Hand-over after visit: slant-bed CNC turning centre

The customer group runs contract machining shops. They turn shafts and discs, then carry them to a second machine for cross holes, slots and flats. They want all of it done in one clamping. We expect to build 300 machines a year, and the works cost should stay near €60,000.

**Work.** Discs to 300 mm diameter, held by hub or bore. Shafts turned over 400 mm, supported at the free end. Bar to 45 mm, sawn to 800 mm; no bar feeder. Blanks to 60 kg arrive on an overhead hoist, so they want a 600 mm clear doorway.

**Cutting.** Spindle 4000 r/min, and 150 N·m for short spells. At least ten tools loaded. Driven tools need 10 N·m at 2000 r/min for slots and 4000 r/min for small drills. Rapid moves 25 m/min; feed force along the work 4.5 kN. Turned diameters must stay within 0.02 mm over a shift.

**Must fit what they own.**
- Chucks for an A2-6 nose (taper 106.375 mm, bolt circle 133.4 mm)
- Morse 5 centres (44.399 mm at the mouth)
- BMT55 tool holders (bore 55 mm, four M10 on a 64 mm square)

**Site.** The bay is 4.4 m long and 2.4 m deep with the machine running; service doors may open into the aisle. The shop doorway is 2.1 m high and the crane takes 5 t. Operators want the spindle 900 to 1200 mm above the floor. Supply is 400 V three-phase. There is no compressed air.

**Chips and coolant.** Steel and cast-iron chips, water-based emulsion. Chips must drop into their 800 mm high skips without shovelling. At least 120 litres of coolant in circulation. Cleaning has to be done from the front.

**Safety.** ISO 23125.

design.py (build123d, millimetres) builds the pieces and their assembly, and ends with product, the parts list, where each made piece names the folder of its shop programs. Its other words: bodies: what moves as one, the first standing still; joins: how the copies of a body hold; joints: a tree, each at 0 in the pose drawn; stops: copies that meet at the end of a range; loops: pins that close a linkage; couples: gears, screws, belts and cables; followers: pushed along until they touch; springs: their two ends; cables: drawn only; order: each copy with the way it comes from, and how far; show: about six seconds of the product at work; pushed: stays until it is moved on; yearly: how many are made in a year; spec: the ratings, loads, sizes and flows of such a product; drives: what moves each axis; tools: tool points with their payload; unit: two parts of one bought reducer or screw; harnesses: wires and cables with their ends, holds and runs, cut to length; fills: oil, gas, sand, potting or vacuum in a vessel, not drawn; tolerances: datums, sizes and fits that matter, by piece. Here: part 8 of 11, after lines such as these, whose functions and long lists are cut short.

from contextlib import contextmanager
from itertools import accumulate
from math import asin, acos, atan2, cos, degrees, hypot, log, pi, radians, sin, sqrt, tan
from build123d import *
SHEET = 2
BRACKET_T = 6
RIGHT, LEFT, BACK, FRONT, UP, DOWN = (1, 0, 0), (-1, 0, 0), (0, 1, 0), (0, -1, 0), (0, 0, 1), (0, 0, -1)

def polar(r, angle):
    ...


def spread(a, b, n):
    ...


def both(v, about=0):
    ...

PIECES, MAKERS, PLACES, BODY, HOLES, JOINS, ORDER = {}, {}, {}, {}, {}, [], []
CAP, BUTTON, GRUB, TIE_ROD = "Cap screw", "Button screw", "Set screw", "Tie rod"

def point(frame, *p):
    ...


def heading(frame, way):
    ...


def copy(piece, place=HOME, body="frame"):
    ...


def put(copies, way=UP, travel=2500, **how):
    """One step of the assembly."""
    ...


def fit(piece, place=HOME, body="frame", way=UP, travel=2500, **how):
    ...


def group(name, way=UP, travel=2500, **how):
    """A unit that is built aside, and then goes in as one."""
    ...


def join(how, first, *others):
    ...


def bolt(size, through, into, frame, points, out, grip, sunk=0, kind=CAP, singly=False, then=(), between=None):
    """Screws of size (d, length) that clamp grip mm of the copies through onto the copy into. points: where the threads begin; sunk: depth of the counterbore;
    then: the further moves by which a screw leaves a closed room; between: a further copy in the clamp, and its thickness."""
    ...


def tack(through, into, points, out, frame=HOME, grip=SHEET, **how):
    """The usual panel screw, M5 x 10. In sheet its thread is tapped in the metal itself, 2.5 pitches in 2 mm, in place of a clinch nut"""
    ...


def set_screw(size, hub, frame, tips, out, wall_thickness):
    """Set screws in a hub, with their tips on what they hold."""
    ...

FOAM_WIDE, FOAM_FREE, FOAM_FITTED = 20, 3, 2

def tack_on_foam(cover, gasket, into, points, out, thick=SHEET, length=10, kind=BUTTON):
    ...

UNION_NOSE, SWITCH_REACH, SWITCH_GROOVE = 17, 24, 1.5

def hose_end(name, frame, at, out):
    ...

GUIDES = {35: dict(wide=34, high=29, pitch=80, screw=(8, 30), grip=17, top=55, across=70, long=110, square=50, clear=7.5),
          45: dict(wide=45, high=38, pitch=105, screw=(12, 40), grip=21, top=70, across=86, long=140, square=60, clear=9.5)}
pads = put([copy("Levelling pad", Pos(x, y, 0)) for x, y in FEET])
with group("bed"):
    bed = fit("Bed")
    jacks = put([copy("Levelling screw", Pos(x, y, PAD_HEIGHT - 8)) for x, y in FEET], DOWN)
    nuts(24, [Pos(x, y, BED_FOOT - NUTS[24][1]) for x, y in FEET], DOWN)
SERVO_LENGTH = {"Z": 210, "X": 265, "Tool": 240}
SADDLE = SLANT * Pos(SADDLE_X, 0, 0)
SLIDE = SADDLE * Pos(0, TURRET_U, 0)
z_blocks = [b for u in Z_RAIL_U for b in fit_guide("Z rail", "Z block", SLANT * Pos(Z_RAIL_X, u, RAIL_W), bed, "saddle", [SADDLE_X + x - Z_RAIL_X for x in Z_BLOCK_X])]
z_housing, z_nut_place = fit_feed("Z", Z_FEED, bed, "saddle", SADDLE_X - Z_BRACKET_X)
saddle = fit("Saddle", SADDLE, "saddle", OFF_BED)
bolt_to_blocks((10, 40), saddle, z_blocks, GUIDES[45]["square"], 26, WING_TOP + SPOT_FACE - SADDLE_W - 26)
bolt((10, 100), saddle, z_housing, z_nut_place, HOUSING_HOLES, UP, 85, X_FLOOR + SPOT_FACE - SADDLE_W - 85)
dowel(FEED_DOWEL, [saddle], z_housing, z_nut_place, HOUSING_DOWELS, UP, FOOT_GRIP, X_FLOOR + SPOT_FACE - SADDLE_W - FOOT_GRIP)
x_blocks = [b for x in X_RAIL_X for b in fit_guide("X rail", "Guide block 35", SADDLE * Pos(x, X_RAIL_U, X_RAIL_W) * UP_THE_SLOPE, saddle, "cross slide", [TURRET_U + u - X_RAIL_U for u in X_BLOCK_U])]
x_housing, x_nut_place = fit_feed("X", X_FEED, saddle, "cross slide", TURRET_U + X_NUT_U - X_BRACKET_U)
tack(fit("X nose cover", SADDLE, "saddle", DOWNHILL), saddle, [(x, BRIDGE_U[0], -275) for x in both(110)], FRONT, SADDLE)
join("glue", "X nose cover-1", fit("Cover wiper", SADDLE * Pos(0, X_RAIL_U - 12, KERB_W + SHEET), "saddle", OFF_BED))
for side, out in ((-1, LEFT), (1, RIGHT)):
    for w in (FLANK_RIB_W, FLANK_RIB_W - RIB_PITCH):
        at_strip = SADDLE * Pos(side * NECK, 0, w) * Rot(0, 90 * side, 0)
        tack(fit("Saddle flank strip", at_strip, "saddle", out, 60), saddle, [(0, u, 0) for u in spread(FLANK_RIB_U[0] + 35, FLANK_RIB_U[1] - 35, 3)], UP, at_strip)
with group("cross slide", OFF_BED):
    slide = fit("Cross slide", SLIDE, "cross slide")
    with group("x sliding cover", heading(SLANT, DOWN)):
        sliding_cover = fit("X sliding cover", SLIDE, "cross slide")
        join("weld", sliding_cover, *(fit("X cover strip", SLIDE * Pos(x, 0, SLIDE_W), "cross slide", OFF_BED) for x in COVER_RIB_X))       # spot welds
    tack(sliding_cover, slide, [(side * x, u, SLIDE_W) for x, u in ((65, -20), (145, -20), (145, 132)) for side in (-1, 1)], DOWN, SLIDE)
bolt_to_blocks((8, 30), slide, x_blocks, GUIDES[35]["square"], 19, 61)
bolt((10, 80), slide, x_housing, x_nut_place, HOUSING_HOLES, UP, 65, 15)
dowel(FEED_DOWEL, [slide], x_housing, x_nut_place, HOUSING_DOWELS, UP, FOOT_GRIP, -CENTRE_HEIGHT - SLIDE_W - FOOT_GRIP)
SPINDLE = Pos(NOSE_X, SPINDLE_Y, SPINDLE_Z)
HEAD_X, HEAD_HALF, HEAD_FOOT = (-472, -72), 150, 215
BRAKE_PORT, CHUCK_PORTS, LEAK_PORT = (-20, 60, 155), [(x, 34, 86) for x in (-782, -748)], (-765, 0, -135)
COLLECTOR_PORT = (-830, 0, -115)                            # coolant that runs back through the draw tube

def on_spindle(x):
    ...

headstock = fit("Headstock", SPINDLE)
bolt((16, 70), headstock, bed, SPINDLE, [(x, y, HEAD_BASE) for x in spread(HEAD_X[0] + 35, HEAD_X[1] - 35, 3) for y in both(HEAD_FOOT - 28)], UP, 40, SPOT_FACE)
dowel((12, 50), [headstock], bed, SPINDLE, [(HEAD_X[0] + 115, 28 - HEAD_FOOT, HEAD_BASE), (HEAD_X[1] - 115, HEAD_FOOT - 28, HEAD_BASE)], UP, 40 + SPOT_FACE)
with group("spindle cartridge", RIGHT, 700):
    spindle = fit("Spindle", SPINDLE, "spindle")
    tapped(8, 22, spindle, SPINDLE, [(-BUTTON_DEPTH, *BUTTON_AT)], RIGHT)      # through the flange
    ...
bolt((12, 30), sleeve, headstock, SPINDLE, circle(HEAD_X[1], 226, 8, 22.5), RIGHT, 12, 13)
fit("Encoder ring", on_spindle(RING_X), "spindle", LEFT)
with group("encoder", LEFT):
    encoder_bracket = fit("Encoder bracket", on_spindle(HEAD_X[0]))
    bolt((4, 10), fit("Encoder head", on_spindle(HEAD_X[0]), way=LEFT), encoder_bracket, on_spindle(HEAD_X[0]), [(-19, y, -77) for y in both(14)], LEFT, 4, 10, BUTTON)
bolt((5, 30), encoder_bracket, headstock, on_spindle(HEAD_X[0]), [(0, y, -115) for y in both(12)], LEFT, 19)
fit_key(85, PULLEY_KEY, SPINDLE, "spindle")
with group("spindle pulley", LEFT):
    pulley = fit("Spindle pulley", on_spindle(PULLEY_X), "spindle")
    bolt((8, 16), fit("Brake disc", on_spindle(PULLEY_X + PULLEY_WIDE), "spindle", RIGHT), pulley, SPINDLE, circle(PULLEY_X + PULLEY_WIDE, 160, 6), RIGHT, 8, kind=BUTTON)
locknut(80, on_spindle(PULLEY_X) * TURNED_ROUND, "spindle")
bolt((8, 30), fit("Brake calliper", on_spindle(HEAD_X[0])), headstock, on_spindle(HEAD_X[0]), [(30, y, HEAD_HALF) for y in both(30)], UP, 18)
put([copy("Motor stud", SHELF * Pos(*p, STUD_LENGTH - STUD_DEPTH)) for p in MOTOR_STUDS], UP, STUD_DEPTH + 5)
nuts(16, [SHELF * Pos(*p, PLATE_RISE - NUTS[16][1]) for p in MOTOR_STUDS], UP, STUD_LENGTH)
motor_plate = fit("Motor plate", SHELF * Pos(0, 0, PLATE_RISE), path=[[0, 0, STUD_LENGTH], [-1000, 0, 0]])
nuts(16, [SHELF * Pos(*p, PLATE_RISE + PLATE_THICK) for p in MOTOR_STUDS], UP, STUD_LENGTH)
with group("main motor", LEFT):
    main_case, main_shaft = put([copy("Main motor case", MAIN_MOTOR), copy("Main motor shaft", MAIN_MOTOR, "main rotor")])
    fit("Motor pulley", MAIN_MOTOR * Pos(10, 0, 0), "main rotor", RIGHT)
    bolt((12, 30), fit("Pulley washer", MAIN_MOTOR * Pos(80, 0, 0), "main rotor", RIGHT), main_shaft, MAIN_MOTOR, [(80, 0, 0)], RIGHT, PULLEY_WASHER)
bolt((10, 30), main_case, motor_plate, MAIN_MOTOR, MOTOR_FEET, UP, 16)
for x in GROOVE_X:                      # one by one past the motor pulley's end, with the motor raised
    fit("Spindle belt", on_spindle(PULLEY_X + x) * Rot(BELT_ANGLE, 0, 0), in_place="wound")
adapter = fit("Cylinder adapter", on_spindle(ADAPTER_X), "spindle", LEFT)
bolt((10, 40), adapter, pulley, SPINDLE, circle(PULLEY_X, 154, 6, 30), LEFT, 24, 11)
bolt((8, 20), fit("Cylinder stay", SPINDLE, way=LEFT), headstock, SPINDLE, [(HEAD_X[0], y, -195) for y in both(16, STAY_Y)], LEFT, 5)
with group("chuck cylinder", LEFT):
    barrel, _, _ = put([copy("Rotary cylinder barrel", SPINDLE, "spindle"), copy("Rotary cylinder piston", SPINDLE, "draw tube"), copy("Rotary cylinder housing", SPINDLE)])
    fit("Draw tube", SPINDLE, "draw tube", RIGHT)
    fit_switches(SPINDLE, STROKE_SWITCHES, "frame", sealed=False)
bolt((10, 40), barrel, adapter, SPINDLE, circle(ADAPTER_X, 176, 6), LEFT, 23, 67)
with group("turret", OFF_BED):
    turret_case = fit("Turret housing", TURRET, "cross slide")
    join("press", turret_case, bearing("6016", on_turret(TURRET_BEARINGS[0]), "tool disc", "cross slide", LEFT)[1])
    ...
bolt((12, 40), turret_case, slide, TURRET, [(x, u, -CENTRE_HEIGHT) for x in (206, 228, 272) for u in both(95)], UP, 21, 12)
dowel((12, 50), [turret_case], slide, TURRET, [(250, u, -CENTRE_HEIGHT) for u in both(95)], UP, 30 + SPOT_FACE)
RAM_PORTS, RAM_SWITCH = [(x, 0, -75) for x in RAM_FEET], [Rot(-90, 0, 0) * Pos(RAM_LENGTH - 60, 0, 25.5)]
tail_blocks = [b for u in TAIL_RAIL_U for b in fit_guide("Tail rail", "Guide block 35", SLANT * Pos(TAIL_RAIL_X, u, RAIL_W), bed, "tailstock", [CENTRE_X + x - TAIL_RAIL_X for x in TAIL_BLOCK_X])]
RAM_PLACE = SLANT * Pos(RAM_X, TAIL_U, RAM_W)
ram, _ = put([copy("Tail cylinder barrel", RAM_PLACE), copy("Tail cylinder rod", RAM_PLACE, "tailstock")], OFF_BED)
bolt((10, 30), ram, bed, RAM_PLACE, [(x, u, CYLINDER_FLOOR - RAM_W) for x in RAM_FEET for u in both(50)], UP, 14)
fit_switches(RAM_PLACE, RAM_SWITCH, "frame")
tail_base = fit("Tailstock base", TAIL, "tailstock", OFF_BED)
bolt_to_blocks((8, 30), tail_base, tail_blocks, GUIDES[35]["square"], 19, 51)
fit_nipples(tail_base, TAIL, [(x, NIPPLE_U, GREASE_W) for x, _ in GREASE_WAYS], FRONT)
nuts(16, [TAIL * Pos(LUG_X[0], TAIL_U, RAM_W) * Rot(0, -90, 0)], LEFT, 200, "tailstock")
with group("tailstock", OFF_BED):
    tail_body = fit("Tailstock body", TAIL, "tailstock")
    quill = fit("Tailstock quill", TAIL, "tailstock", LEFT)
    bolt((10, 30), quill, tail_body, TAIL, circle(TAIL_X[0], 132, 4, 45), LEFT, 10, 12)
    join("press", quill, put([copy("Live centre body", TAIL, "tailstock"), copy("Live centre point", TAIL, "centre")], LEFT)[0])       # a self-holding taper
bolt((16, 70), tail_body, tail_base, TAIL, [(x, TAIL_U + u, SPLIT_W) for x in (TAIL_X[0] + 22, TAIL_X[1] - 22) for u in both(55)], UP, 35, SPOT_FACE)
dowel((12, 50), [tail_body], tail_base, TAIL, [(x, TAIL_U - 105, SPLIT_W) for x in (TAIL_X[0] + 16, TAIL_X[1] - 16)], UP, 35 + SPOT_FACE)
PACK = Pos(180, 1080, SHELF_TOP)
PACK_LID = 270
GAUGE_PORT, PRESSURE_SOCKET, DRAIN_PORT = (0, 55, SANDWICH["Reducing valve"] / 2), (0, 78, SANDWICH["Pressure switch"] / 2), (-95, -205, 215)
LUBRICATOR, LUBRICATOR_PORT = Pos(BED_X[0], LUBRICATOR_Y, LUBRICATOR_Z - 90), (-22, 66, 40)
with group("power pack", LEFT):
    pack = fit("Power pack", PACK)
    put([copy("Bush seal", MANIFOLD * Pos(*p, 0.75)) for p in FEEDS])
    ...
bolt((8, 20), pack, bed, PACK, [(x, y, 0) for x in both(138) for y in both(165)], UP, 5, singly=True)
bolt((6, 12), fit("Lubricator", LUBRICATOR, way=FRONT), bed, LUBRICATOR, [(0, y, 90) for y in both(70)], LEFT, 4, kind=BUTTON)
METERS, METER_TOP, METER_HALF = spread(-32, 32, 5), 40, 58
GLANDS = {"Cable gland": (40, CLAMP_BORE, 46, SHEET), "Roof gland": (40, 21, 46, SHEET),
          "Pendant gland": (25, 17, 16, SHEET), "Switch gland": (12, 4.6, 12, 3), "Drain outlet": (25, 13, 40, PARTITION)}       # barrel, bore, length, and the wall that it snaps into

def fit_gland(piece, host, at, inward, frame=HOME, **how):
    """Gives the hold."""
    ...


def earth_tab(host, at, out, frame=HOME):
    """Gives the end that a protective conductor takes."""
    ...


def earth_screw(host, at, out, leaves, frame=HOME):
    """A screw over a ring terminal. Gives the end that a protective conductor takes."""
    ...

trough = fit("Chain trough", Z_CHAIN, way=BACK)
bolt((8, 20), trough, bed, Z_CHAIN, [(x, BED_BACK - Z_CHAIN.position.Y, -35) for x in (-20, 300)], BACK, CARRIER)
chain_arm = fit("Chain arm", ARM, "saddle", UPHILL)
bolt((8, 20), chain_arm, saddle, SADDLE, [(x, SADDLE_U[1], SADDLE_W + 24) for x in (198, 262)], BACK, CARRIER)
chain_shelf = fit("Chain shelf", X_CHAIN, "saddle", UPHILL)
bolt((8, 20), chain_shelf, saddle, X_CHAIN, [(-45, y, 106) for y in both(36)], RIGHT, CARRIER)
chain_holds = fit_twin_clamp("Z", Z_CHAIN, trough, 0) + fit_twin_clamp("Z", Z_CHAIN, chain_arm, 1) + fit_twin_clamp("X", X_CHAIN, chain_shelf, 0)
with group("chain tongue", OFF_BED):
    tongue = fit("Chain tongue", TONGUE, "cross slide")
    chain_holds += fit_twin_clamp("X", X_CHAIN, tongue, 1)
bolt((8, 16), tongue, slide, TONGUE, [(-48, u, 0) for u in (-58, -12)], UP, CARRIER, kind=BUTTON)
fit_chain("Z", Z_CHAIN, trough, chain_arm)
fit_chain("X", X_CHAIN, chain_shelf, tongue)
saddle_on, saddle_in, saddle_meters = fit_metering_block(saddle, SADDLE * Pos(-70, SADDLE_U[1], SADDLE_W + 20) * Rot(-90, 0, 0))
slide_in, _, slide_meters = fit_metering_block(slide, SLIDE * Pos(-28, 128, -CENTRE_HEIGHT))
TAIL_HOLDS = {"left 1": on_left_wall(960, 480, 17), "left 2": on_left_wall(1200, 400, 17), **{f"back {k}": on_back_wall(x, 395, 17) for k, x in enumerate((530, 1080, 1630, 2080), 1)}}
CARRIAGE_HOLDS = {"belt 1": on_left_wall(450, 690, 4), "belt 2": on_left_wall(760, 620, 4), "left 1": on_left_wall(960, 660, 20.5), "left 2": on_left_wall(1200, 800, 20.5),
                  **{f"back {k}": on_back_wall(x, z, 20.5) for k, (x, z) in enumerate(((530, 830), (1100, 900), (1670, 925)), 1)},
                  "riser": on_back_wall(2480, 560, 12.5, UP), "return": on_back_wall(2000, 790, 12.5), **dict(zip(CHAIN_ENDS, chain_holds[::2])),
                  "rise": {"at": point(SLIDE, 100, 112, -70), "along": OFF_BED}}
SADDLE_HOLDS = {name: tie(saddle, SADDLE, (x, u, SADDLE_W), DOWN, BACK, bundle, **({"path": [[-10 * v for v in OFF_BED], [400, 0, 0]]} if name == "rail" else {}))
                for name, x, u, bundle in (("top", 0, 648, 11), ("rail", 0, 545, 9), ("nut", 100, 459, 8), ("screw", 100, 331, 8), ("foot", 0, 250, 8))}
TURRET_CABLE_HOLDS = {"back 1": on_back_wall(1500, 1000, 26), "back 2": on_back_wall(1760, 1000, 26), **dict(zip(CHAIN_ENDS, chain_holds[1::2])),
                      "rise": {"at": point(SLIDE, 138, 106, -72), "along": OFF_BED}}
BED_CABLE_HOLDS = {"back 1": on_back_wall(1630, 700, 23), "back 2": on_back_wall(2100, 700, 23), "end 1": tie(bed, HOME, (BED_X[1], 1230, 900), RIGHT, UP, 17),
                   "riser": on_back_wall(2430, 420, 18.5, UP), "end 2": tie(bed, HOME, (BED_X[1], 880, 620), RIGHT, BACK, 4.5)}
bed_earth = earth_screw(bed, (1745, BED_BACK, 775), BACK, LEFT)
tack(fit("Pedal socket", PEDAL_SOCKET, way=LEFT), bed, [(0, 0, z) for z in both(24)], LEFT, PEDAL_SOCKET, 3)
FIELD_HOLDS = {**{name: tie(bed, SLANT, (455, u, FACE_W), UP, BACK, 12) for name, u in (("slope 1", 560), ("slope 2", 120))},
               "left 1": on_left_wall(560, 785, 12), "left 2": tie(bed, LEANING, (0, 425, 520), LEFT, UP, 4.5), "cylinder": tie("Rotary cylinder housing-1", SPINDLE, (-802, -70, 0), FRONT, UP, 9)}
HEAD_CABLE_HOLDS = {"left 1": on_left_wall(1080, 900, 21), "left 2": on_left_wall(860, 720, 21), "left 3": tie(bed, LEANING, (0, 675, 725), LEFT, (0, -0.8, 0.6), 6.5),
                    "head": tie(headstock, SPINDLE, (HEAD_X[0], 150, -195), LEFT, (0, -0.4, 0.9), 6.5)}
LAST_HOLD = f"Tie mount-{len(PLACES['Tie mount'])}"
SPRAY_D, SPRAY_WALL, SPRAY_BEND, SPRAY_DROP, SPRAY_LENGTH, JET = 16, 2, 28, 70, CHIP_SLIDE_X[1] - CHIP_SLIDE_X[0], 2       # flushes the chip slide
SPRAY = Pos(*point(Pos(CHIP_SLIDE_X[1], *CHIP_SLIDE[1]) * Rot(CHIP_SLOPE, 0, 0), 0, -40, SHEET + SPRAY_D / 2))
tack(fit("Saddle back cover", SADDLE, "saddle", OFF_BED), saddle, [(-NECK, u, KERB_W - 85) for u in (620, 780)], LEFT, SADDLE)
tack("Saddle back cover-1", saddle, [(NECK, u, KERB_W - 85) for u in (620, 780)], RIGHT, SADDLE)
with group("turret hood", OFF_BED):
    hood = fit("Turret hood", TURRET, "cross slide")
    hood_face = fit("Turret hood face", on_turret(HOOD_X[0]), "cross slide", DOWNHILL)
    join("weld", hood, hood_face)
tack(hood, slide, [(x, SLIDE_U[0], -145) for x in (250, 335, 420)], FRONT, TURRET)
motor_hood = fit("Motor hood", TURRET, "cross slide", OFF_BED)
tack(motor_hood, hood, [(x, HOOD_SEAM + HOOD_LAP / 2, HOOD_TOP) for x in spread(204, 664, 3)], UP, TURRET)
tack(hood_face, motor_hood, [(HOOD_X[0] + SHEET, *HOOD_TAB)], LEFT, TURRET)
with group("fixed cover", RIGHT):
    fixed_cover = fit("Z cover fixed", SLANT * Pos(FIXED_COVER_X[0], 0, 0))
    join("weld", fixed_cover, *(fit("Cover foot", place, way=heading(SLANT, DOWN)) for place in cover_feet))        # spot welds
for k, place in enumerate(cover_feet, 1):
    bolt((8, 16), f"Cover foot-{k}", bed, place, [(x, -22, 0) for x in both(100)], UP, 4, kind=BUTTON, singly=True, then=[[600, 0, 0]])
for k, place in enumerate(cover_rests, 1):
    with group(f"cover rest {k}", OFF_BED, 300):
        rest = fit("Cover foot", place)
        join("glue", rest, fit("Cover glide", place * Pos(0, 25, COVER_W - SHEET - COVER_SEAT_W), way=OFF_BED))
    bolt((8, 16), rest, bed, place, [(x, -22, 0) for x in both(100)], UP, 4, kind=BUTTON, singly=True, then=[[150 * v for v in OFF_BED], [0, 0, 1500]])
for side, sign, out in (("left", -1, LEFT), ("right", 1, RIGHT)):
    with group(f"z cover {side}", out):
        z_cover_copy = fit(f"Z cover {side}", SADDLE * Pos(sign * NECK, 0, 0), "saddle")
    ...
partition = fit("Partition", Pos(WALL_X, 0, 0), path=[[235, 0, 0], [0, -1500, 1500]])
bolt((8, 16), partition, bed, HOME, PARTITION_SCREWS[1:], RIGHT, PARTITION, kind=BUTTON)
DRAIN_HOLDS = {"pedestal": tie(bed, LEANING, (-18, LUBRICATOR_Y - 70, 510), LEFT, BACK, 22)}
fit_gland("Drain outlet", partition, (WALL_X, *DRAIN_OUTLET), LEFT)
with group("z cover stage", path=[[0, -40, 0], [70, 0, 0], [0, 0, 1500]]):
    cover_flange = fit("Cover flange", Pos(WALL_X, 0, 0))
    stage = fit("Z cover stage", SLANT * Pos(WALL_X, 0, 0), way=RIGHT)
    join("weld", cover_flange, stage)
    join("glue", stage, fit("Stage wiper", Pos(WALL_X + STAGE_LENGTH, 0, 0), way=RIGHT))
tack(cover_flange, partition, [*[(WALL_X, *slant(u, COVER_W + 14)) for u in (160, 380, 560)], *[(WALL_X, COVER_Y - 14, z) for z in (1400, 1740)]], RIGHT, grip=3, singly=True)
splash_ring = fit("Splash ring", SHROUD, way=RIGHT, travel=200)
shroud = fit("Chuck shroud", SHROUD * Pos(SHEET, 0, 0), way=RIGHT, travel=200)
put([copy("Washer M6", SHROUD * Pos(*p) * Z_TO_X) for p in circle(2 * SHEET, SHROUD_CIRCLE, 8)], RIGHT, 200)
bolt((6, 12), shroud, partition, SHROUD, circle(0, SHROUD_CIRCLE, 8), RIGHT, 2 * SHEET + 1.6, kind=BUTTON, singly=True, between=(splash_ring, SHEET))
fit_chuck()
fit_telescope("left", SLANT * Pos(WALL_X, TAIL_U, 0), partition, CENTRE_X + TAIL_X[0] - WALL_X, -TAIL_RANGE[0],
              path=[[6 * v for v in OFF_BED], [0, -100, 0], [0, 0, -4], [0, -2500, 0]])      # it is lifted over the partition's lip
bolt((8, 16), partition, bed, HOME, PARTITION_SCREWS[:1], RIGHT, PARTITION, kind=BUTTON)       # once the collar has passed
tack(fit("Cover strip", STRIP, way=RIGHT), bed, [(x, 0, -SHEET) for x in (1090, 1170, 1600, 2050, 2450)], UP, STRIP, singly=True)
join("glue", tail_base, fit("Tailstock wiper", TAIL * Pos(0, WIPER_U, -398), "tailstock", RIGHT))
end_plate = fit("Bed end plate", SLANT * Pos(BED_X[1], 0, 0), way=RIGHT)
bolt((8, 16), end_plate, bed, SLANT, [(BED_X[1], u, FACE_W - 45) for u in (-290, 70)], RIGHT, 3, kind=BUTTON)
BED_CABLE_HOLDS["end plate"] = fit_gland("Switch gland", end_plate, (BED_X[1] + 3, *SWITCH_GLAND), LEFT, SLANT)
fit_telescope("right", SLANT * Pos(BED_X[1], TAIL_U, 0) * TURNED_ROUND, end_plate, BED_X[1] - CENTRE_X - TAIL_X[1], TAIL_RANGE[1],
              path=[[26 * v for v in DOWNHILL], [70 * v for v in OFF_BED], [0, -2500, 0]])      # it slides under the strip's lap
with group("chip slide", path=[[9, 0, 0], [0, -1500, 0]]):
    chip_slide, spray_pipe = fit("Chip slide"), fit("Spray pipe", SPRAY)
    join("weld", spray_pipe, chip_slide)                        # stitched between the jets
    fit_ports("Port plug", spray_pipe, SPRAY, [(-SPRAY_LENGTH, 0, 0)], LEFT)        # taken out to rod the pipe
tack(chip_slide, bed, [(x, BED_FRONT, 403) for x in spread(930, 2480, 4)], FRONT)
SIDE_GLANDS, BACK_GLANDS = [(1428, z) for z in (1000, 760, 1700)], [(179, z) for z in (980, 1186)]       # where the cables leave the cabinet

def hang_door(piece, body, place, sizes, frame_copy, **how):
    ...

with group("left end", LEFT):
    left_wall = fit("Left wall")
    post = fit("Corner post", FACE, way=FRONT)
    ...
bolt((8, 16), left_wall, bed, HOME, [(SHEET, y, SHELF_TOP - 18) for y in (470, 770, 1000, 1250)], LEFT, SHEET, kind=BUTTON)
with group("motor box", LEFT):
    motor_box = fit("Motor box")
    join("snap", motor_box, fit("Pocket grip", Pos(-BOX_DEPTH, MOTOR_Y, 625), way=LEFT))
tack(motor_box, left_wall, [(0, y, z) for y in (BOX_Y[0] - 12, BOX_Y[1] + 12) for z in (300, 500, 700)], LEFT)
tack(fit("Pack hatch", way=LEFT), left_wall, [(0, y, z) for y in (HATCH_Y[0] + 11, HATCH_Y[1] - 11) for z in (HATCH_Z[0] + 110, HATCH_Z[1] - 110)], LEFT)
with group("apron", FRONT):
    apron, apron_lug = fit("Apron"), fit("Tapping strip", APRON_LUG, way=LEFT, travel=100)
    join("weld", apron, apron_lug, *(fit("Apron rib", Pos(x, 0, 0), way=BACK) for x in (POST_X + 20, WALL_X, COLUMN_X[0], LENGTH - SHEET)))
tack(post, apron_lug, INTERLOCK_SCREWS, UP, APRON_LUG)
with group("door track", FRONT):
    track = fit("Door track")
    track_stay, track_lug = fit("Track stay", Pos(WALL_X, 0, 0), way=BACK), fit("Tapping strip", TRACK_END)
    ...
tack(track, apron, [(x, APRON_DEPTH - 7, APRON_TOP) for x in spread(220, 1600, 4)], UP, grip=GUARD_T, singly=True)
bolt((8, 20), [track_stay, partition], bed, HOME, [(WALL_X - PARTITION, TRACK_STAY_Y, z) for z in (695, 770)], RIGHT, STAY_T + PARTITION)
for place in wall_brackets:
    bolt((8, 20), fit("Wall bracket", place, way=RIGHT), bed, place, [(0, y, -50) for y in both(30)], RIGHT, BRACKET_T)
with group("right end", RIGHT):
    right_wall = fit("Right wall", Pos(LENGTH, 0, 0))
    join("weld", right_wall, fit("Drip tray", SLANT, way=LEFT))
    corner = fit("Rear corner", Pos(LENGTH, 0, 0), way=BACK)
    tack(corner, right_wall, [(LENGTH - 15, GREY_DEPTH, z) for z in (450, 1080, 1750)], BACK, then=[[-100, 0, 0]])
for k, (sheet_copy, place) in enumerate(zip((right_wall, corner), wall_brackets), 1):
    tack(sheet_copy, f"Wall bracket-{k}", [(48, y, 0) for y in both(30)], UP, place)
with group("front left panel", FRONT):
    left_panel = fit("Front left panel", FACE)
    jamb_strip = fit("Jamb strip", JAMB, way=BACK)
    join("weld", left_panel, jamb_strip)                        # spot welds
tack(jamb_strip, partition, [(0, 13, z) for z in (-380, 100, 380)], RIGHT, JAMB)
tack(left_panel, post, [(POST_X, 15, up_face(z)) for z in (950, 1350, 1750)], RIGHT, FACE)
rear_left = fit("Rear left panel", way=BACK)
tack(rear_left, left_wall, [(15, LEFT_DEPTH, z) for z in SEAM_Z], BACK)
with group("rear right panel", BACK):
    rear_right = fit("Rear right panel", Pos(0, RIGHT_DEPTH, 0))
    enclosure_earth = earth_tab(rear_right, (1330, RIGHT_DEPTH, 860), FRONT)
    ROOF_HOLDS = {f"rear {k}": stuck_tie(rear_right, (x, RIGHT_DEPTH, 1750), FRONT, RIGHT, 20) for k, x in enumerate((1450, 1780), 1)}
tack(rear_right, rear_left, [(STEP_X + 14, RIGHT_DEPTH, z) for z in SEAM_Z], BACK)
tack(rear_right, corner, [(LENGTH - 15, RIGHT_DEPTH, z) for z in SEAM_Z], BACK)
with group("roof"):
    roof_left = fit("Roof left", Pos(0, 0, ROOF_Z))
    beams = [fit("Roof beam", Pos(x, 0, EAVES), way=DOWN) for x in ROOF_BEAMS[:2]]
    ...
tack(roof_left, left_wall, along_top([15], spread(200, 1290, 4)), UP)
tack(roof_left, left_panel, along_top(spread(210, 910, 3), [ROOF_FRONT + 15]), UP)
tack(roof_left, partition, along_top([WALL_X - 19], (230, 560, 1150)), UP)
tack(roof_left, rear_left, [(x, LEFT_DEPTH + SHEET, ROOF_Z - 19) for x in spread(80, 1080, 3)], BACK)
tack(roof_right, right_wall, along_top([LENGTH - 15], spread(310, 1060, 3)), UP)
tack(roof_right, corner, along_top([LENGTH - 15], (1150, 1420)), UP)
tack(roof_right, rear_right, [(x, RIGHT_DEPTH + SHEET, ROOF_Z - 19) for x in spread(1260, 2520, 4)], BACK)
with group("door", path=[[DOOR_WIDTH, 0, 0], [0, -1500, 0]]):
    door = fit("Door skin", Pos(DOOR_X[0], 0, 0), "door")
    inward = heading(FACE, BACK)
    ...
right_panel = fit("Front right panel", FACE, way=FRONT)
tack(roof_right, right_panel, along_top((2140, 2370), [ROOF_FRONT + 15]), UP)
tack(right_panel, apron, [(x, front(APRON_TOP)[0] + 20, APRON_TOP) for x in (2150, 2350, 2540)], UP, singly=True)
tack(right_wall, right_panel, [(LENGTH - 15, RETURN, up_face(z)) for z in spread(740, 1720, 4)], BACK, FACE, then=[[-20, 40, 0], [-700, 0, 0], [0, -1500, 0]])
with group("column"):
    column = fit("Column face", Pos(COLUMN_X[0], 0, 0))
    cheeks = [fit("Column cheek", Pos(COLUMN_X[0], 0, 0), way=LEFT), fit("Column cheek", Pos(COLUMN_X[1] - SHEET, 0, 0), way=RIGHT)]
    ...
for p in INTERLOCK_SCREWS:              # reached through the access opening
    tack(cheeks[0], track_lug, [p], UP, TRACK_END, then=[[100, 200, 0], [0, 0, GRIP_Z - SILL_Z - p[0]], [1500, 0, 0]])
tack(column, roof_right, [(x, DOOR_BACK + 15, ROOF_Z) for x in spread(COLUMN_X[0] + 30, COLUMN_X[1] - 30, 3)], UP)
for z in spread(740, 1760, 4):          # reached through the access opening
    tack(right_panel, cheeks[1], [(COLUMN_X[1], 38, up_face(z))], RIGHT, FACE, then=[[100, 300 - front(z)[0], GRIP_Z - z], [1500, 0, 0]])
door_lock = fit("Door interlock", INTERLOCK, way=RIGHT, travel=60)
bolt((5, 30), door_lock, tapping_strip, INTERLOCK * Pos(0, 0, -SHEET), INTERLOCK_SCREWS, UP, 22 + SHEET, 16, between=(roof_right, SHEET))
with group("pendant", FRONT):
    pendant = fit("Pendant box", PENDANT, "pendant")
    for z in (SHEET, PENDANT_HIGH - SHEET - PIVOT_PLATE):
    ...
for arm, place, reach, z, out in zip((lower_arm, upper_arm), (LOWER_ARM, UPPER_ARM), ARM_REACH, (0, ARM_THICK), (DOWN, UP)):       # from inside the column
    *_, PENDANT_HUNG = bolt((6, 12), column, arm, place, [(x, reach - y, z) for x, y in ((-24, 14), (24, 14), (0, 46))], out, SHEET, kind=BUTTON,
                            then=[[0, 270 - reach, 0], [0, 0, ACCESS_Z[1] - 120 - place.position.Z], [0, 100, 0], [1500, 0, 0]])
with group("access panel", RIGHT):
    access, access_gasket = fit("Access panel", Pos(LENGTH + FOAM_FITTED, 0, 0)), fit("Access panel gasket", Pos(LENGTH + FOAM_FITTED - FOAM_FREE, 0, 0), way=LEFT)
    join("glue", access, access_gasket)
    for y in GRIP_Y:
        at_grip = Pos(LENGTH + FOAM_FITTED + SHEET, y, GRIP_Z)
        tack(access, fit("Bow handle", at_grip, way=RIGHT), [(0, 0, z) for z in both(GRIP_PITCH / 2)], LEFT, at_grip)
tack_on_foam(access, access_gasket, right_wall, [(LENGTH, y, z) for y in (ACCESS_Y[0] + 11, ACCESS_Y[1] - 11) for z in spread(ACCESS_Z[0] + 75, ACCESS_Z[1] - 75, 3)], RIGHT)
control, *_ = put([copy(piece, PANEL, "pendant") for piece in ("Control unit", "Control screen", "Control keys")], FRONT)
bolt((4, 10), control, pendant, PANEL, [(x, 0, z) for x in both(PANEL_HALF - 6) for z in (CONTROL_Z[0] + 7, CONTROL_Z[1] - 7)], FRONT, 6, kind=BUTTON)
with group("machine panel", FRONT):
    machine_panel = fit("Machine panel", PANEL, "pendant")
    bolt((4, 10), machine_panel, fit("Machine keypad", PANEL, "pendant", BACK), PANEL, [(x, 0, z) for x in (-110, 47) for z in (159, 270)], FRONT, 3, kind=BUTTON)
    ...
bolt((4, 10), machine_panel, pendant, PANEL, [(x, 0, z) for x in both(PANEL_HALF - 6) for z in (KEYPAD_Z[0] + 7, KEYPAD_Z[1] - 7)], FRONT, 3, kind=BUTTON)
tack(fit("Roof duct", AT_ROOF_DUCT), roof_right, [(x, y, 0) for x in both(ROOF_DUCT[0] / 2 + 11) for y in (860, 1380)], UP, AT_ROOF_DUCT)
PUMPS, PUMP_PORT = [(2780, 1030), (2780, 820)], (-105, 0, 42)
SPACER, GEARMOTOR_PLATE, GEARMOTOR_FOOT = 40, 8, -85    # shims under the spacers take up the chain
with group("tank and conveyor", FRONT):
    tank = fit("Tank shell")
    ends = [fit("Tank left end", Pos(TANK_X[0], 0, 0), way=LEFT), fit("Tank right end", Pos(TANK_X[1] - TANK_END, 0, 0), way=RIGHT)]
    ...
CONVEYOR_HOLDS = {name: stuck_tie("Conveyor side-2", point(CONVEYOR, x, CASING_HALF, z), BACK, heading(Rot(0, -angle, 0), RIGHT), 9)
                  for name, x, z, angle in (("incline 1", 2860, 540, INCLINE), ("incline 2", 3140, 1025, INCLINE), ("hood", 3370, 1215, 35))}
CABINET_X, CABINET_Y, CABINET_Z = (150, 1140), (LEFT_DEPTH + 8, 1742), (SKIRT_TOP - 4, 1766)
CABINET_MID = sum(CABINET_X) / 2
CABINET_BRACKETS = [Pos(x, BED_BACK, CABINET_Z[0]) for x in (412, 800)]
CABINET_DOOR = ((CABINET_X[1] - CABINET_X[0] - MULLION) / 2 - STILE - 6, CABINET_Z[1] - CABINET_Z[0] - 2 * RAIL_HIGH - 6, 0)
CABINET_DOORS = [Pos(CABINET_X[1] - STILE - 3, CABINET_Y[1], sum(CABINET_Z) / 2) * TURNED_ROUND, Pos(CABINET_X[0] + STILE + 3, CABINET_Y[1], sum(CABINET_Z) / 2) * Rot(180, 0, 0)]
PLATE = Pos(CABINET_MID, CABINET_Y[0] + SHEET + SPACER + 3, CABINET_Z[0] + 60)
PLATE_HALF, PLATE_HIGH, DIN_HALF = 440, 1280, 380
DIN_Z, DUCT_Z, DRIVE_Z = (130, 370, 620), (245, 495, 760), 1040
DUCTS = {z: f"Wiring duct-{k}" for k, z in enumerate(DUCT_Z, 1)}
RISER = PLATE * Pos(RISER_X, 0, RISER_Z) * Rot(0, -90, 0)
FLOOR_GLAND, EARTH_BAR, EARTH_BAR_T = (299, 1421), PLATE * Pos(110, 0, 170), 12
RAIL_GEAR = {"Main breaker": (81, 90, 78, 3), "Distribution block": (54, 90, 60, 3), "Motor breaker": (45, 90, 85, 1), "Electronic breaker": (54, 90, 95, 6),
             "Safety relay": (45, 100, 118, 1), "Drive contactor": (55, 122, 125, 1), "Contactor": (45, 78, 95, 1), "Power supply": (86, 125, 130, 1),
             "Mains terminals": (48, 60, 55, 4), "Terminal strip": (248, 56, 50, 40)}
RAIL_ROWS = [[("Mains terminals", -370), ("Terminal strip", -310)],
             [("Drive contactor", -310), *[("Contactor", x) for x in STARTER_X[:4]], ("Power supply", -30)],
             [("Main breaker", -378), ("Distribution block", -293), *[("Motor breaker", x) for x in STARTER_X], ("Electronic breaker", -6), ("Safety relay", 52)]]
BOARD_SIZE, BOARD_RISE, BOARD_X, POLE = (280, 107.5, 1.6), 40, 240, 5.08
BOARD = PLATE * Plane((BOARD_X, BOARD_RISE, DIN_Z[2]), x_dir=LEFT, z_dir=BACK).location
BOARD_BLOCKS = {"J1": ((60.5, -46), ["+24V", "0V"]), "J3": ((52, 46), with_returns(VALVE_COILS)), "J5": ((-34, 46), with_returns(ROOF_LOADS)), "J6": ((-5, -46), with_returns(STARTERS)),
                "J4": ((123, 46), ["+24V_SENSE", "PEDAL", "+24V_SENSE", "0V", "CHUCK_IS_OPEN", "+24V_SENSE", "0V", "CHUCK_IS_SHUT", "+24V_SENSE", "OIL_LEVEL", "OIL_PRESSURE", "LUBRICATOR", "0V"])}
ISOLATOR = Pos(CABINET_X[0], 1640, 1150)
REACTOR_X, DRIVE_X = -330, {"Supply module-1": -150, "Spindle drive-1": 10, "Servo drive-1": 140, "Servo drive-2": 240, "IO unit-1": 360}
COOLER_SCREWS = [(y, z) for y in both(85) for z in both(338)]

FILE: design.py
def build_mounting_plate():
    """Gives the plate and the ends on its earth bar."""
    plate = fit("Mounting plate", PLATE)
    for piece, x, half in (("Line reactor", REACTOR_X, 88), *((name[:-2], x, 178) for name, x in DRIVE_X.items())):
        tack(fit(piece, PLATE * Pos(x, 0, DRIVE_Z), way=BACK), plate, [(x, 0, DRIVE_Z + z) for z in both(half)], BACK, PLATE, 3)
    for z, row in zip(DIN_Z, RAIL_ROWS):
        din = fit("DIN rail", PLATE * Pos(0, 0, z), way=BACK)
        tack(din, plate, [(x, 0, z) for x in spread(*both(DIN_HALF - 12), 3)], BACK, PLATE, 1)
        join("snap", din, *(fit(piece, PLATE * Pos(x, 0, z), way=BACK) for piece, x in row))
    carrier = fit("Board carrier", PLATE * Pos(BOARD_X, 0, DIN_Z[2]), way=BACK)
    join("snap", din, carrier)
    join("snap", carrier, fit("Relay board", BOARD, way=BACK))
    for place, half in (*((PLATE * Pos(0, 0, z), DIN_HALF - 80) for z in DUCT_Z), (RISER, 180)):
        tack(fit("Wiring duct", place, way=BACK), plate, [(x, 0, 20) for x in both(half)], BACK, place)
    bar = fit("Earth bar", EARTH_BAR, way=BACK)
    bolt((6, 20), bar, plate, EARTH_BAR, [(x, 0, 0) for x in both(138)], BACK, EARTH_BAR_T)
    return plate, [earth_screw(bar, (x, EARTH_BAR_T, 0), BACK, UP if x < 40 else DOWN, EARTH_BAR) for x in spread(-100, 100, 6)]


for place in CABINET_BRACKETS:
    bolt((12, 30), fit("Cabinet bracket", place, way=BACK), bed, place, [(40, 0, z) for z in (-50, -185)], BACK, BRACKET_T)
with group("cabinet", BACK):
    cabinet_floor, cabinet = fit("Cabinet floor"), fit("Cabinet shell")
    wall_earths = [earth_tab(cabinet, (x, y, z), out) for x, y, z, out in ((CABINET_X[1] - SHEET, 1690, 440, LEFT), (CABINET_X[0] + SHEET, 1690, 440, RIGHT), (CABINET_X[1] - SHEET, 1421, 671, LEFT))]
    mullion, top_frame = fit("Cabinet mullion", Pos(CABINET_MID, CABINET_Y[1], 0)), fit("Cabinet top frame")
    join("weld", cabinet_floor, cabinet, mullion)
    join("weld", top_frame, cabinet, mullion)
    with group("mounting plate"):
        mounting_plate, bar_ends = build_mounting_plate()
    plate_studs = [(x, -3, z) for x in both(PLATE_HALF - 18) for z in (20, PLATE_HIGH - 20)]
    for p in plate_studs:
        fit("Spacer", PLATE * Plane(p, z_dir=FRONT).location, path=[[0, 0, 45 if p[2] > 20 else -45], [0, 150, 0]])
    bolt((6, 45), cabinet, mounting_plate, PLATE, plate_studs, FRONT, SPACER + SHEET)
    isolator, _ = put([copy("Isolator", ISOLATOR), copy("Isolator spindle", ISOLATOR, "isolator")], path=[[80, 0, 0], [0, 600, 0]])
    bolt((4, 10), cabinet, isolator, ISOLATOR, [(SHEET, y, z) for y in both(24) for z in both(24)], LEFT, SHEET, kind=BUTTON)
    set_screw((5, 5), fit("Isolator handle", ISOLATOR, "isolator", LEFT), ISOLATOR, [(-16, 5, 0)], BACK, 5)
    at_cooler = Pos(CABINET_X[1], 1610, 1330)
    tack(fit("Heat exchanger", at_cooler, way=RIGHT), cabinet, [(0, *p) for p in COOLER_SCREWS], RIGHT, at_cooler)
for k, place in enumerate(CABINET_BRACKETS, 1):
    bolt((6, 12), cabinet_floor, f"Cabinet bracket-{k}", place, [(40, y, 0) for y in (200, 380)], UP, SHEET, kind=BUTTON, singly=True)
glands = [*(fit_gland(piece, cabinet, (CABINET_X[1] - SHEET, *p), RIGHT, path=[[-54, 0, 0], [0, 270, 0], [-150, 0, -20], [0, 600, 0]])
            for piece, p in zip(("Cable gland", "Cable gland", "Roof gland"), SIDE_GLANDS)),
          *(fit_gland("Cable gland", cabinet, (x, CABINET_Y[0] + SHEET, z), FRONT, path=[[0, 190, 0], [150, 0, 0], [0, 600, 0]]) for x, z in BACK_GLANDS),
          fit_gland("Cable gland", cabinet_floor, (*FLOOR_GLAND, CABINET_Z[0]), UP)]
for z, duct in DUCTS.items():
    join("snap", duct, fit("Duct cover", PLATE * Pos(0, 0, z), path=[[0, 190, 0], [0, 0, 1500]]))
join("snap", "Wiring duct-4", fit("Duct cover", RISER, path=[[0, 70, 0], [150, 0, 0], [0, 800, 0]]))
for k, place in enumerate(CABINET_DOORS, 1):
    hang_door("Cabinet door", f"cabinet door {k}", place, CABINET_DOOR, cabinet, then=[[0, -15, 0], [0, 0, 1500]])
lid_gasket = fit("Cabinet lid gasket", Pos(0, 0, CABINET_Z[1]))
join("glue", top_frame, lid_gasket)
tack_on_foam(fit("Cabinet lid", Pos(0, 0, CABINET_Z[1] + FOAM_FITTED)), lid_gasket, top_frame, [(x, y, CABINET_Z[1]) for x in spread(CABINET_X[0] + 20, CABINET_X[1] - 20, 3) for y in (CABINET_Y[0] + 18, CABINET_Y[1] - 18)], UP)


# ================================================================ hoses
OIL_HOSE, GAUGE_HOSE, DRAIN_HOSE = ("hydraulic hose DN5, 180 bar", 10), ("gauge hose DN2, 400 bar", 5), ("oil drain hose DN16", 22)
LOCK_HOSE = ("hydraulic hose DN8, 125 bar", 13.2)       # the turret's small unlocking area drives the whole lock chamber out through it
COOLANT_HOSE, OIL_TUBE = ("coolant hose DN8, 15 bar", 12.5), ("PA lubricant hose DN2.5", 4)
SENSOR_PINS = (1, 3, 4)                 # M8: plus, return, signal
HARNESSES = []


def loom(name, after, ends, holds, runs, wires=(), cables=()):
    HARNESSES.append({"name": name, "after": after, "ends": ends, "holds": holds, "runs": runs, "wires": list(wires), "cables": list(cables)})


def cable(kind, d, start, end, cores=()):
    """cores: net, pin at the start, pin at the end, colour and amps."""
    return {"kind": kind, "d": d, "from": start, "to": end, **({"cores": [[net, str(a), str(b), *rest] for net, a, b, *rest in cores]} if cores else {})}


def harness(name, lines, holds, runs, after=LAST_HOLD):
    """lines: {name: (hose or cable, one end, the other)}; in the runs these ends are "<name> in" and "<name> out"."""
    pin = lambda end, k: SENSOR_PINS[k - 1] if end["by"] == "M8 3" else k
    loom(name, after, {f"{line} {side}": end for line, (_, *ends) in lines.items() for side, end in zip(("in", "out"), ends)}, holds, runs,
         cables=[cable(kind, d, f"{line} in", f"{line} out", [(net if net == "PE" else f"{line} {net}", k, pin(last, k), *rest) for k, (net, *rest) in enumerate(cores, 1)])
                 for line, ((kind, d, *cores), _, last) in lines.items()])


def tied(*via):
    return {"via": list(via), "cover": "ties"}


def hose(name, kind, first, last, length, *way, **how):
    harness(name, {"hose": (kind, first, last)}, {}, [["hose in", length, *map(list, way), "hose out"]], **how)


def oil_points(blocks, size, nut, nut_place, angle):
    """The ports in the end caps that a rail's two blocks turn to each other, and the one in the ball nut's flange."""
    g = GUIDES[size]
    return [*[hose_end(name, top, (side * g["long"] / 2, 0, -14), (side, 0, 0)) for (name, top), side in zip(blocks, (1, -1, 1, -1))],
            hose_end(nut, nut_place, (41, *polar(40, angle)), (0, *polar(1, angle)))]

pump_end = hose_end("Coolant pump-1", PLACES["Coolant pump"][0], PUMP_PORT, LEFT)
chuck_a, chuck_b, tail_a, tail_b, unlock_a, lock_b, brake_a = manifold_ends
hose("Chuck open hose", OIL_HOSE, chuck_a, hose_end("Rotary cylinder housing-1", SPINDLE, CHUCK_PORTS[0], BACK), 780, (78, 750, 700), (95, 690, 1000))
hose("Chuck shut hose", OIL_HOSE, chuck_b, hose_end("Rotary cylinder housing-1", SPINDLE, CHUCK_PORTS[1], BACK), 800, (122, 740, 685), (140, 680, 1000))
hose("Leak oil hose", DRAIN_HOSE, hose_end("Rotary cylinder housing-1", SPINDLE, LEAK_PORT, DOWN), hose_end(pack, PACK, DRAIN_PORT, FRONT), 685, (110, 500, 750), (95, 700, 680))
harness("Collector hose", {"drain": (("coolant hose DN16, 6 bar", 22), hose_end("Rotary cylinder housing-1", SPINDLE, COLLECTOR_PORT, DOWN),
                                     hose_end("Drain outlet-1", PLACES["Drain outlet"][0], (0, 0, GLANDS["Drain outlet"][2]), UP))},
        DRAIN_HOLDS, [["drain in", 725, [110, 425, 660], [290, 370, 515], "pedestal", 540, [470, 120, 500], "drain out"]], "Drain outlet-1")
hose("Flushing hose", ("coolant hose DN16, 6 bar", 22), hose_end("Flushing pump-1", PLACES["Flushing pump"][0], PUMP_PORT, LEFT), hose_end(spray_pipe, SPRAY, (SPRAY_BEND, 0, -SPRAY_DROP), DOWN), 540,
     (2560, 760, 235), (2545, 600, 175), after="@tank and conveyor")
hose("Brake hose", OIL_HOSE, brake_a, hose_end("Brake calliper-1", on_spindle(HEAD_X[0]), BRAKE_PORT, BACK), 845, (275, 775, 730), (370, 720, 1090))
for k, (place, length, way) in enumerate(zip(PLACES["Reducing valve"], (1095, 1210), ([(72, 1052, 712), (48, 1000, 714), (48, 600, 725), (65, 300, 735)],
                                                                                  [(95, 1072, 797), (34, 1000, 778), (34, 600, 735), (55, 300, 670)])), 1):
    hose(f"Gauge hose {k}", GAUGE_HOSE, hose_end(f"Reducing valve-{k}", place, GAUGE_PORT, BACK), hose_end(f"Gauge-{k}", PLACES["Gauge"][k - 1], (-45, 0, 0), LEFT), length, *way,
         after=f"Reducing valve-{k}")
harness("Tailstock hoses", {"advance": (OIL_HOSE, tail_b, hose_end(ram, RAM_PLACE, RAM_PORTS[1], DOWN)), "retract": (OIL_HOSE, tail_a, hose_end(ram, RAM_PLACE, RAM_PORTS[0], DOWN))},
        TAIL_HOLDS,
        [["retract in", 445, [260, 785, 560], "left 1"], ["advance in", 420, [260, 800, 520], "left 1"], ["left 1", 255, "left 2", 250, [412, 1312, 397], "back 1", 552, "back 2", 552, "back 3"],
         ["back 3", 920, [1850, 1285, 470], [1850, 900, 400], "retract out"], ["back 3", 452, "back 4", 940, [2300, 1285, 470], [2420, 900, 400], "advance out"]])
harness("Carriage hoses", {"unlock": (OIL_HOSE, unlock_a, turret_ends[0]), "lock": (LOCK_HOSE, lock_b, turret_ends[1]), "coolant": (COOLANT_HOSE, pump_end, turret_ends[2]),
                           "saddle oil": (OIL_TUBE, hose_end("Lubricator-1", LUBRICATOR, LUBRICATOR_PORT, BACK), saddle_in), "slide oil": (OIL_TUBE, saddle_on, slide_in)},
        CARRIAGE_HOLDS,
        [["saddle oil in", 100, "belt 1", 320, "belt 2", 205, "left 1"], ["unlock in", 415, [300, 770, 680], "left 1"], ["lock in", 390, [300, 785, 600], "left 1"],
         ["left 1", 290, "left 2", 245, [420, 1312, 815], "back 1", 578, "back 2", 574, "back 3", 400, "trough"],
         ["coolant in", 705, [2565, 1120, 262], [2555, 1310, 255], "riser", 675, [2400, 1318, 780], "return", 340, [1900, 1345, 855], "trough"],
         {"via": ["trough", 1023, "arm"], "chain": True},
         ["arm", 330, point(SADDLE, 95, 745, -425), "shelf"], ["arm", 310, "saddle oil out"], ["slide oil in", 225, "shelf"],
         {"via": ["shelf", 729, "tongue"], "chain": True},
         tied("tongue", 268, point(SLIDE, 96, 170, -134), "rise"),
         ["rise", 430, point(SLIDE, 0, 230, -10), point(SLIDE, -110, 250, -14), "unlock out"], ["rise", 390, point(SLIDE, 0, 210, 20), point(SLIDE, -90, 230, 14), "lock out"],
         ["rise", 575, point(SLIDE, 20, 150, 90), point(SLIDE, -100, 20, 165), "coolant out"], ["rise", 175, point(SLIDE, 70, 150, -20), "slide oil out"]])
harness("Saddle oil tubes", {f"point {k}": (OIL_TUBE, *ends) for k, ends in enumerate(zip(saddle_meters, oil_points(z_blocks, 45, "Ball nut-1", z_nut_place, -22.5)), 1)},
        SADDLE_HOLDS,
        [*[[f"point {k} in", 218 - 8 * k, point(SADDLE, (x - 70) / 2, 745, -450), "top"] for k, x in enumerate(METERS, 1)],
         ["top", 175, "point 3 out"], ["top", 175, "point 4 out"], ["rail", 142, "point 5 out"],
         ["top", 103.5, "rail", 150, "nut", 128.5, "screw", 145, "foot"], ["foot", 180, "point 1 out"], ["foot", 180, "point 2 out"]])
slide_points = oil_points(x_blocks, 35, "Ball nut-2", x_nut_place, 202.5)
for k, (meter, n, length, way) in enumerate(zip(slide_meters, (0, 1, 4, 2, 3), (285, 330, 375, 360, 350), (
        [(-84, 126, -25), (-108, 126, -60), (-108, 130, -140), (-112, 150, -180)], [(-74, 134, -12), (-104, 135, -60), (-104, 135, -140), (-110, 150, -188)],
        [(14, 136, 5), (58, 139, -50), (62, 139, -175), (68, 165, -225)], [(24, 130, -5), (62, 130, -55), (62, 130, -175), (88, 138, -194)],
        [(34, 136, -15), (66, 138, -60), (66, 138, -175), (95, 152, -194)])), 1):
    hose(f"Slide oil tube {k}", OIL_TUBE, meter, slide_points[n], length, *[point(SLIDE, *p) for p in way], after="X motor case-1")


# ================================================================ motor and encoder cables
ENCODER_CABLE = ("ready-made screened encoder cable, 4 pairs, for chains", 6.5)
SWITCH_CABLE = ("3x0.34 chain cable", 4.5, ("+24V", "brown", 0.1), ("0V", "blue", 0.1), ("signal", "black", 0.01))
EARTH_WIRE = ("1x6 earth cable", 5, ("PE", "green-yellow"))
CABINET_OPEN = glands[-1]["by"]


def motor_cable(kind, d, amps, *more):
    return kind, d, *((phase, colour, amps) for phase, colour in zip("UVW", ("brown", "black", "grey"))), ("PE", "green-yellow"), *more


def plug(name, by, at, out, leaves=None, **more):
    """A plug on a unit, in the unit's own coordinates; leaves: the way that an angled one lets the cable out."""
    piece, k = name.rsplit("-", 1)
    place = PLACES[piece][int(k) - 1]
    return {"on": name, "by": by, "at": point(place, *at), "out": heading(place, out), **({"exit": heading(place, leaves)} if leaves else {}), **more}


def on_drive(name, by, x, y):
    return plug(name, by, (x, y, -165), DOWN, row=BACK, after=CABINET_OPEN, keyed="label", **({"pitch": 8} if by == "ferrule" else {}))


def on_terminals(first):
    return plug("Terminal strip-1", "ferrule", (6.2 * (first + 1), 22, -28), DOWN, row=RIGHT, pitch=6.2, after=CABINET_OPEN)


def servo_lines(motor, cable, drive, x, sockets, leaves):
    ends = [plug(f"{motor} motor case-1", by, at, BACK, leaves, keyed="coded insert") for by, at in sockets]
    return {f"{motor} motor": (cable, on_drive(drive, "ferrule", x, 130), ends[0]), f"{motor} encoder": (ENCODER_CABLE, on_drive(drive, "RJ45", x, 200), ends[1])}


def servo_sockets(length):
    return ("M23", (length - 70, 92, 0)), ("M17", (length - 18, 78, 0))


carriage_lines = {**servo_lines("X", motor_cable("6x1.5 screened chain cable", 11, 7, ("brake +", "white", 0.8), ("brake -", "blue", 0.8)), "Servo drive-1", -20, servo_sockets(SERVO_LENGTH["X"]), (-0.6, 0, -0.8)),
                  **servo_lines("Index", motor_cable("4x0.75 screened chain cable", 8, 2), "Servo drive-2", -20, [("M17", (x, 62, 0)) for x in (185, 222)], (-0.6, 0, -0.8)),
                  **servo_lines("Tool", motor_cable("4x2.5 screened chain cable", 10.5, 13), "Servo drive-2", 20, servo_sockets(SERVO_LENGTH["Tool"]), (-0.6, 0, 0.8)),
                  "lock switch": (SWITCH_CABLE, on_drive("IO unit-1", "ferrule", 0, 200), plug("Proximity switch-3", "M8 3", (0, 0, SWITCH_REACH + 20), UP, RIGHT))}
harness("Carriage cables", carriage_lines, {"fan": {"at": [940, 1520, 1060], "along": [-0.6, 0.4, 0.7]}, "gland": glands[0], **TURRET_CABLE_HOLDS},
        [*([f"{line} in", length, "fan"] for line, length in zip(carriage_lines, (320, 315, 265, 265, 255, 255, 275))),
         tied("fan", 265, "gland", 372, "back 1", 263, "back 2", 315, "trough"), {"via": ["trough", 1023, "arm"], "chain": True},
         ["arm", 610, point(SADDLE, -40, 820, -480), "X motor out"], ["arm", 630, point(SADDLE, -30, 850, -490), "X encoder out"],
         tied("arm", 285, point(SADDLE, 110, 745, -460), "shelf"), {"via": ["shelf", 729, "tongue"], "chain": True}, tied("tongue", 268, point(SLIDE, 131, 170, -134), "rise"),
         ["rise", 222, "Index motor out"], ["rise", 242, "Index encoder out"], ["rise", 345, point(SLIDE, 220, 135, 85), "Tool motor out"], ["rise", 425, point(SLIDE, 250, 150, 105), "Tool encoder out"],
         ["rise", 410, point(SLIDE, 50, 105, 110), "lock switch out"]])

bed_lines = {**servo_lines("Z", motor_cable("4x1.5 screened cable", 9, 7), "Servo drive-1", 20, servo_sockets(SERVO_LENGTH["Z"]), (0.8, 0, 0.6)),
             **{line: (motor_cable("4x1.5 cable", 8.5, amps), on_terminals(first), plug(name, "M17", at, out, leaves, keyed="coded insert", after="@tank and conveyor"))
                for line, name, amps, first, at, out, leaves in (("coolant pump", "Coolant pump-1", 1.9, 28, (-40, -88, 245), LEFT, None), ("flushing pump", "Flushing pump-1", 0.8, 32, (-40, -75, 125), LEFT, None),
                                                                 ("conveyor", "Conveyor motor case-1", 0.7, 36, (45, 90, 0), RIGHT, None))},
             "tail switch": (SWITCH_CABLE, on_drive("IO unit-1", "ferrule", -16, 200), plug("Proximity switch-4", "M8 3", (0, 0, SWITCH_REACH + 20), UP, RIGHT)),
             "bed earth": (EARTH_WIRE, {**bar_ends[4], "after": CABINET_OPEN}, bed_earth),
             "enclosure earth": (EARTH_WIRE, {**bar_ends[5], "after": CABINET_OPEN}, {**enclosure_earth, "after": "@rear right panel"})}
harness("Bed cables", bed_lines, {"gland": glands[1], **BED_CABLE_HOLDS, "sump": {"at": [2570, 1170, 320], "along": FRONT}, **CONVEYOR_HOLDS},
        [["Z motor in", 790, [850, 1560, 950], "gland"], ["Z encoder in", 805, [840, 1600, 930], "gland"],
         *([f"{line} in", length, [700, y, 440], [930, y + 30, 620], "gland"] for line, y, length in (("coolant pump", 1490, 860), ("flushing pump", 1475, 825), ("conveyor", 1460, 790))),
         ["tail switch in", 850, [900, 1620, 1100], [870, 1590, 880], [1030, 1445, 770], "gland"], ["sump", 460, [2538, 1040, 420], "end 2", 205, "end plate", 130, "tail switch out"],
         ["bed earth in", 530, [900, 1440, 530], [1030, 1510, 670], "gland"], ["enclosure earth in", 470, [920, 1440, 550], [1020, 1505, 670], "gland"],
         ["back 1", 140, "bed earth out"], ["gland", 235, "enclosure earth out"],
         tied("gland", 500, "back 1", 473, "back 2"), ["back 2", 650, [2490, 1335, 720], [2540, 1280, 770], "end 1"],
         ["end 1", 455, [2510, 1175, 1045], "Z motor out"], ["end 1", 385, [2500, 1170, 1030], "Z encoder out"],
         tied("back 2", 490, "riser", 330, [2510, 1330, 320], "sump"), ["sump", 605, "coolant pump out"], ["sump", 495, [2590, 880, 340], "flushing pump out"],
         ["sump", 1040, [2600, 800, 300], [2700, 480, 330], "incline 1", 563, "incline 2", 308, "hood", 275, [3450, 370, 1340], "conveyor out"]])

main_box = lambda x, pitch: plug("Main motor case-1", "ferrule", (-240, x, 160), RIGHT, row=BACK, pitch=pitch)

harness("Headstock cables",
        {"spindle": (motor_cable("4x6 screened cable", 14, 24), on_drive("Spindle drive-1", "ferrule", -40, 130), main_box(50, 7)),
         "motor encoder": (ENCODER_CABLE, on_drive("Spindle drive-1", "RJ45", 0, 200), plug("Main motor case-1", "M17", (-240, -30, 160), RIGHT)),
         "spindle encoder": (ENCODER_CABLE, on_drive("Spindle drive-1", "RJ45", 30, 200), plug("Encoder head-1", "lead", (-26, 22, -76), BACK)),
         "fan": (motor_cable("4x1 cable", 7.5, 0.3), on_terminals(1), main_box(10, 5)),
         "power pack": (motor_cable("4x1.5 cable", 8.5, 3.4), on_terminals(5), plug("Power pack-1", "ferrule", (-110, 80, PACK_LID + 200), UP, row=BACK, pitch=5))},
        {"gland": glands[3], **HEAD_CABLE_HOLDS},
        [["spindle in", 745, [400, 1570, 1120], [200, 1500, 990], "gland"], ["motor encoder in", 790, [420, 1600, 1090], [200, 1510, 985], "gland"],
         ["spindle encoder in", 835, [440, 1610, 1075], [195, 1520, 980], "gland"],
         ["fan in", 800, [300, 1485, 470], [190, 1500, 660], [182, 1470, 920], "gland"], ["power pack in", 885, [305, 1495, 445], [178, 1510, 650], [175, 1485, 925], "gland"],
         ["gland", 345, "power pack out"], tied("gland", 380, "left 1", 310, "left 2"), ["left 2", 200, "left 3", 185, [385, 610, 800], "head", 195, "spindle encoder out"],
         ["left 2", 445, [240, 700, 660], "spindle out"], ["left 2", 470, [250, 670, 670], "fan out"], ["left 2", 450, [260, 650, 690], "motor encoder out"]])


# ================================================================ wiring of the cabinet
# A trunk lies in each duct, each harness at a depth of its own, and a branch leaves it for each group of terminals.
PHASES, DC, STO = ("L1", "L2", "L3"), ("+24V", "0V"), ("STO1", "STO2")
BUS_CABLE = ("Cat6", 5.5)
BRANCH_LEAD, ON_THE_BENCH = 36, bar_ends[-1]["on"]        # the plate is wired before it goes into the cabinet


def terminal(name, side, y, pitch=5, x=0, **more):
    """Terminals in the top (1) or the underside (-1) of a device on a rail, x from its middle."""
    wide, high, *_ = RAIL_GEAR[name[:-2]]
    return plug(name, "ferrule", (wide / 2 + x, y, side * high / 2), (0, 0, side), row=RIGHT, pitch=pitch, **more)


def drive_terminal(name, side, y, pitch=5, x=0):
    return plug(name, "ferrule", (x, y, side * 165), (0, 0, side), row=RIGHT, pitch=pitch)


def on_board(ref, **more):
    return {"board": "Relay board-1", "ref": ref, **({"out": UP if BOARD_BLOCKS[ref][0][1] > 0 else DOWN} if ref in BOARD_BLOCKS else {}), **more}


def mouth(end):
    """Where the wires leave an end, on the mounting plate."""
    if "board" not in end:
        return Vector(point(PLATE.inverse(), *end["at"]))
    ((x, y), nets), side = BOARD_BLOCKS[end["ref"]], end["out"][2]
    return Vector(point(PLATE.inverse() * BOARD, x - side * POLE * (len(nets) - 1) / 2, y + 5 * side, 6))


def dressed(start, end, *way, less=0, duct=None):
    """A run that is bent by hand along points of the mounting plate; the first and the last are where it begins and ends. less: what terminals and rounded corners save."""
    length = sum((Vector(b) - Vector(a)).length for a, b in zip(way, way[1:]))
    return {"via": [start, round(length - less), *(point(PLATE, *p) for p in way[1:-1]), end], "dressed": True, **({"in": duct} if duct else {})}
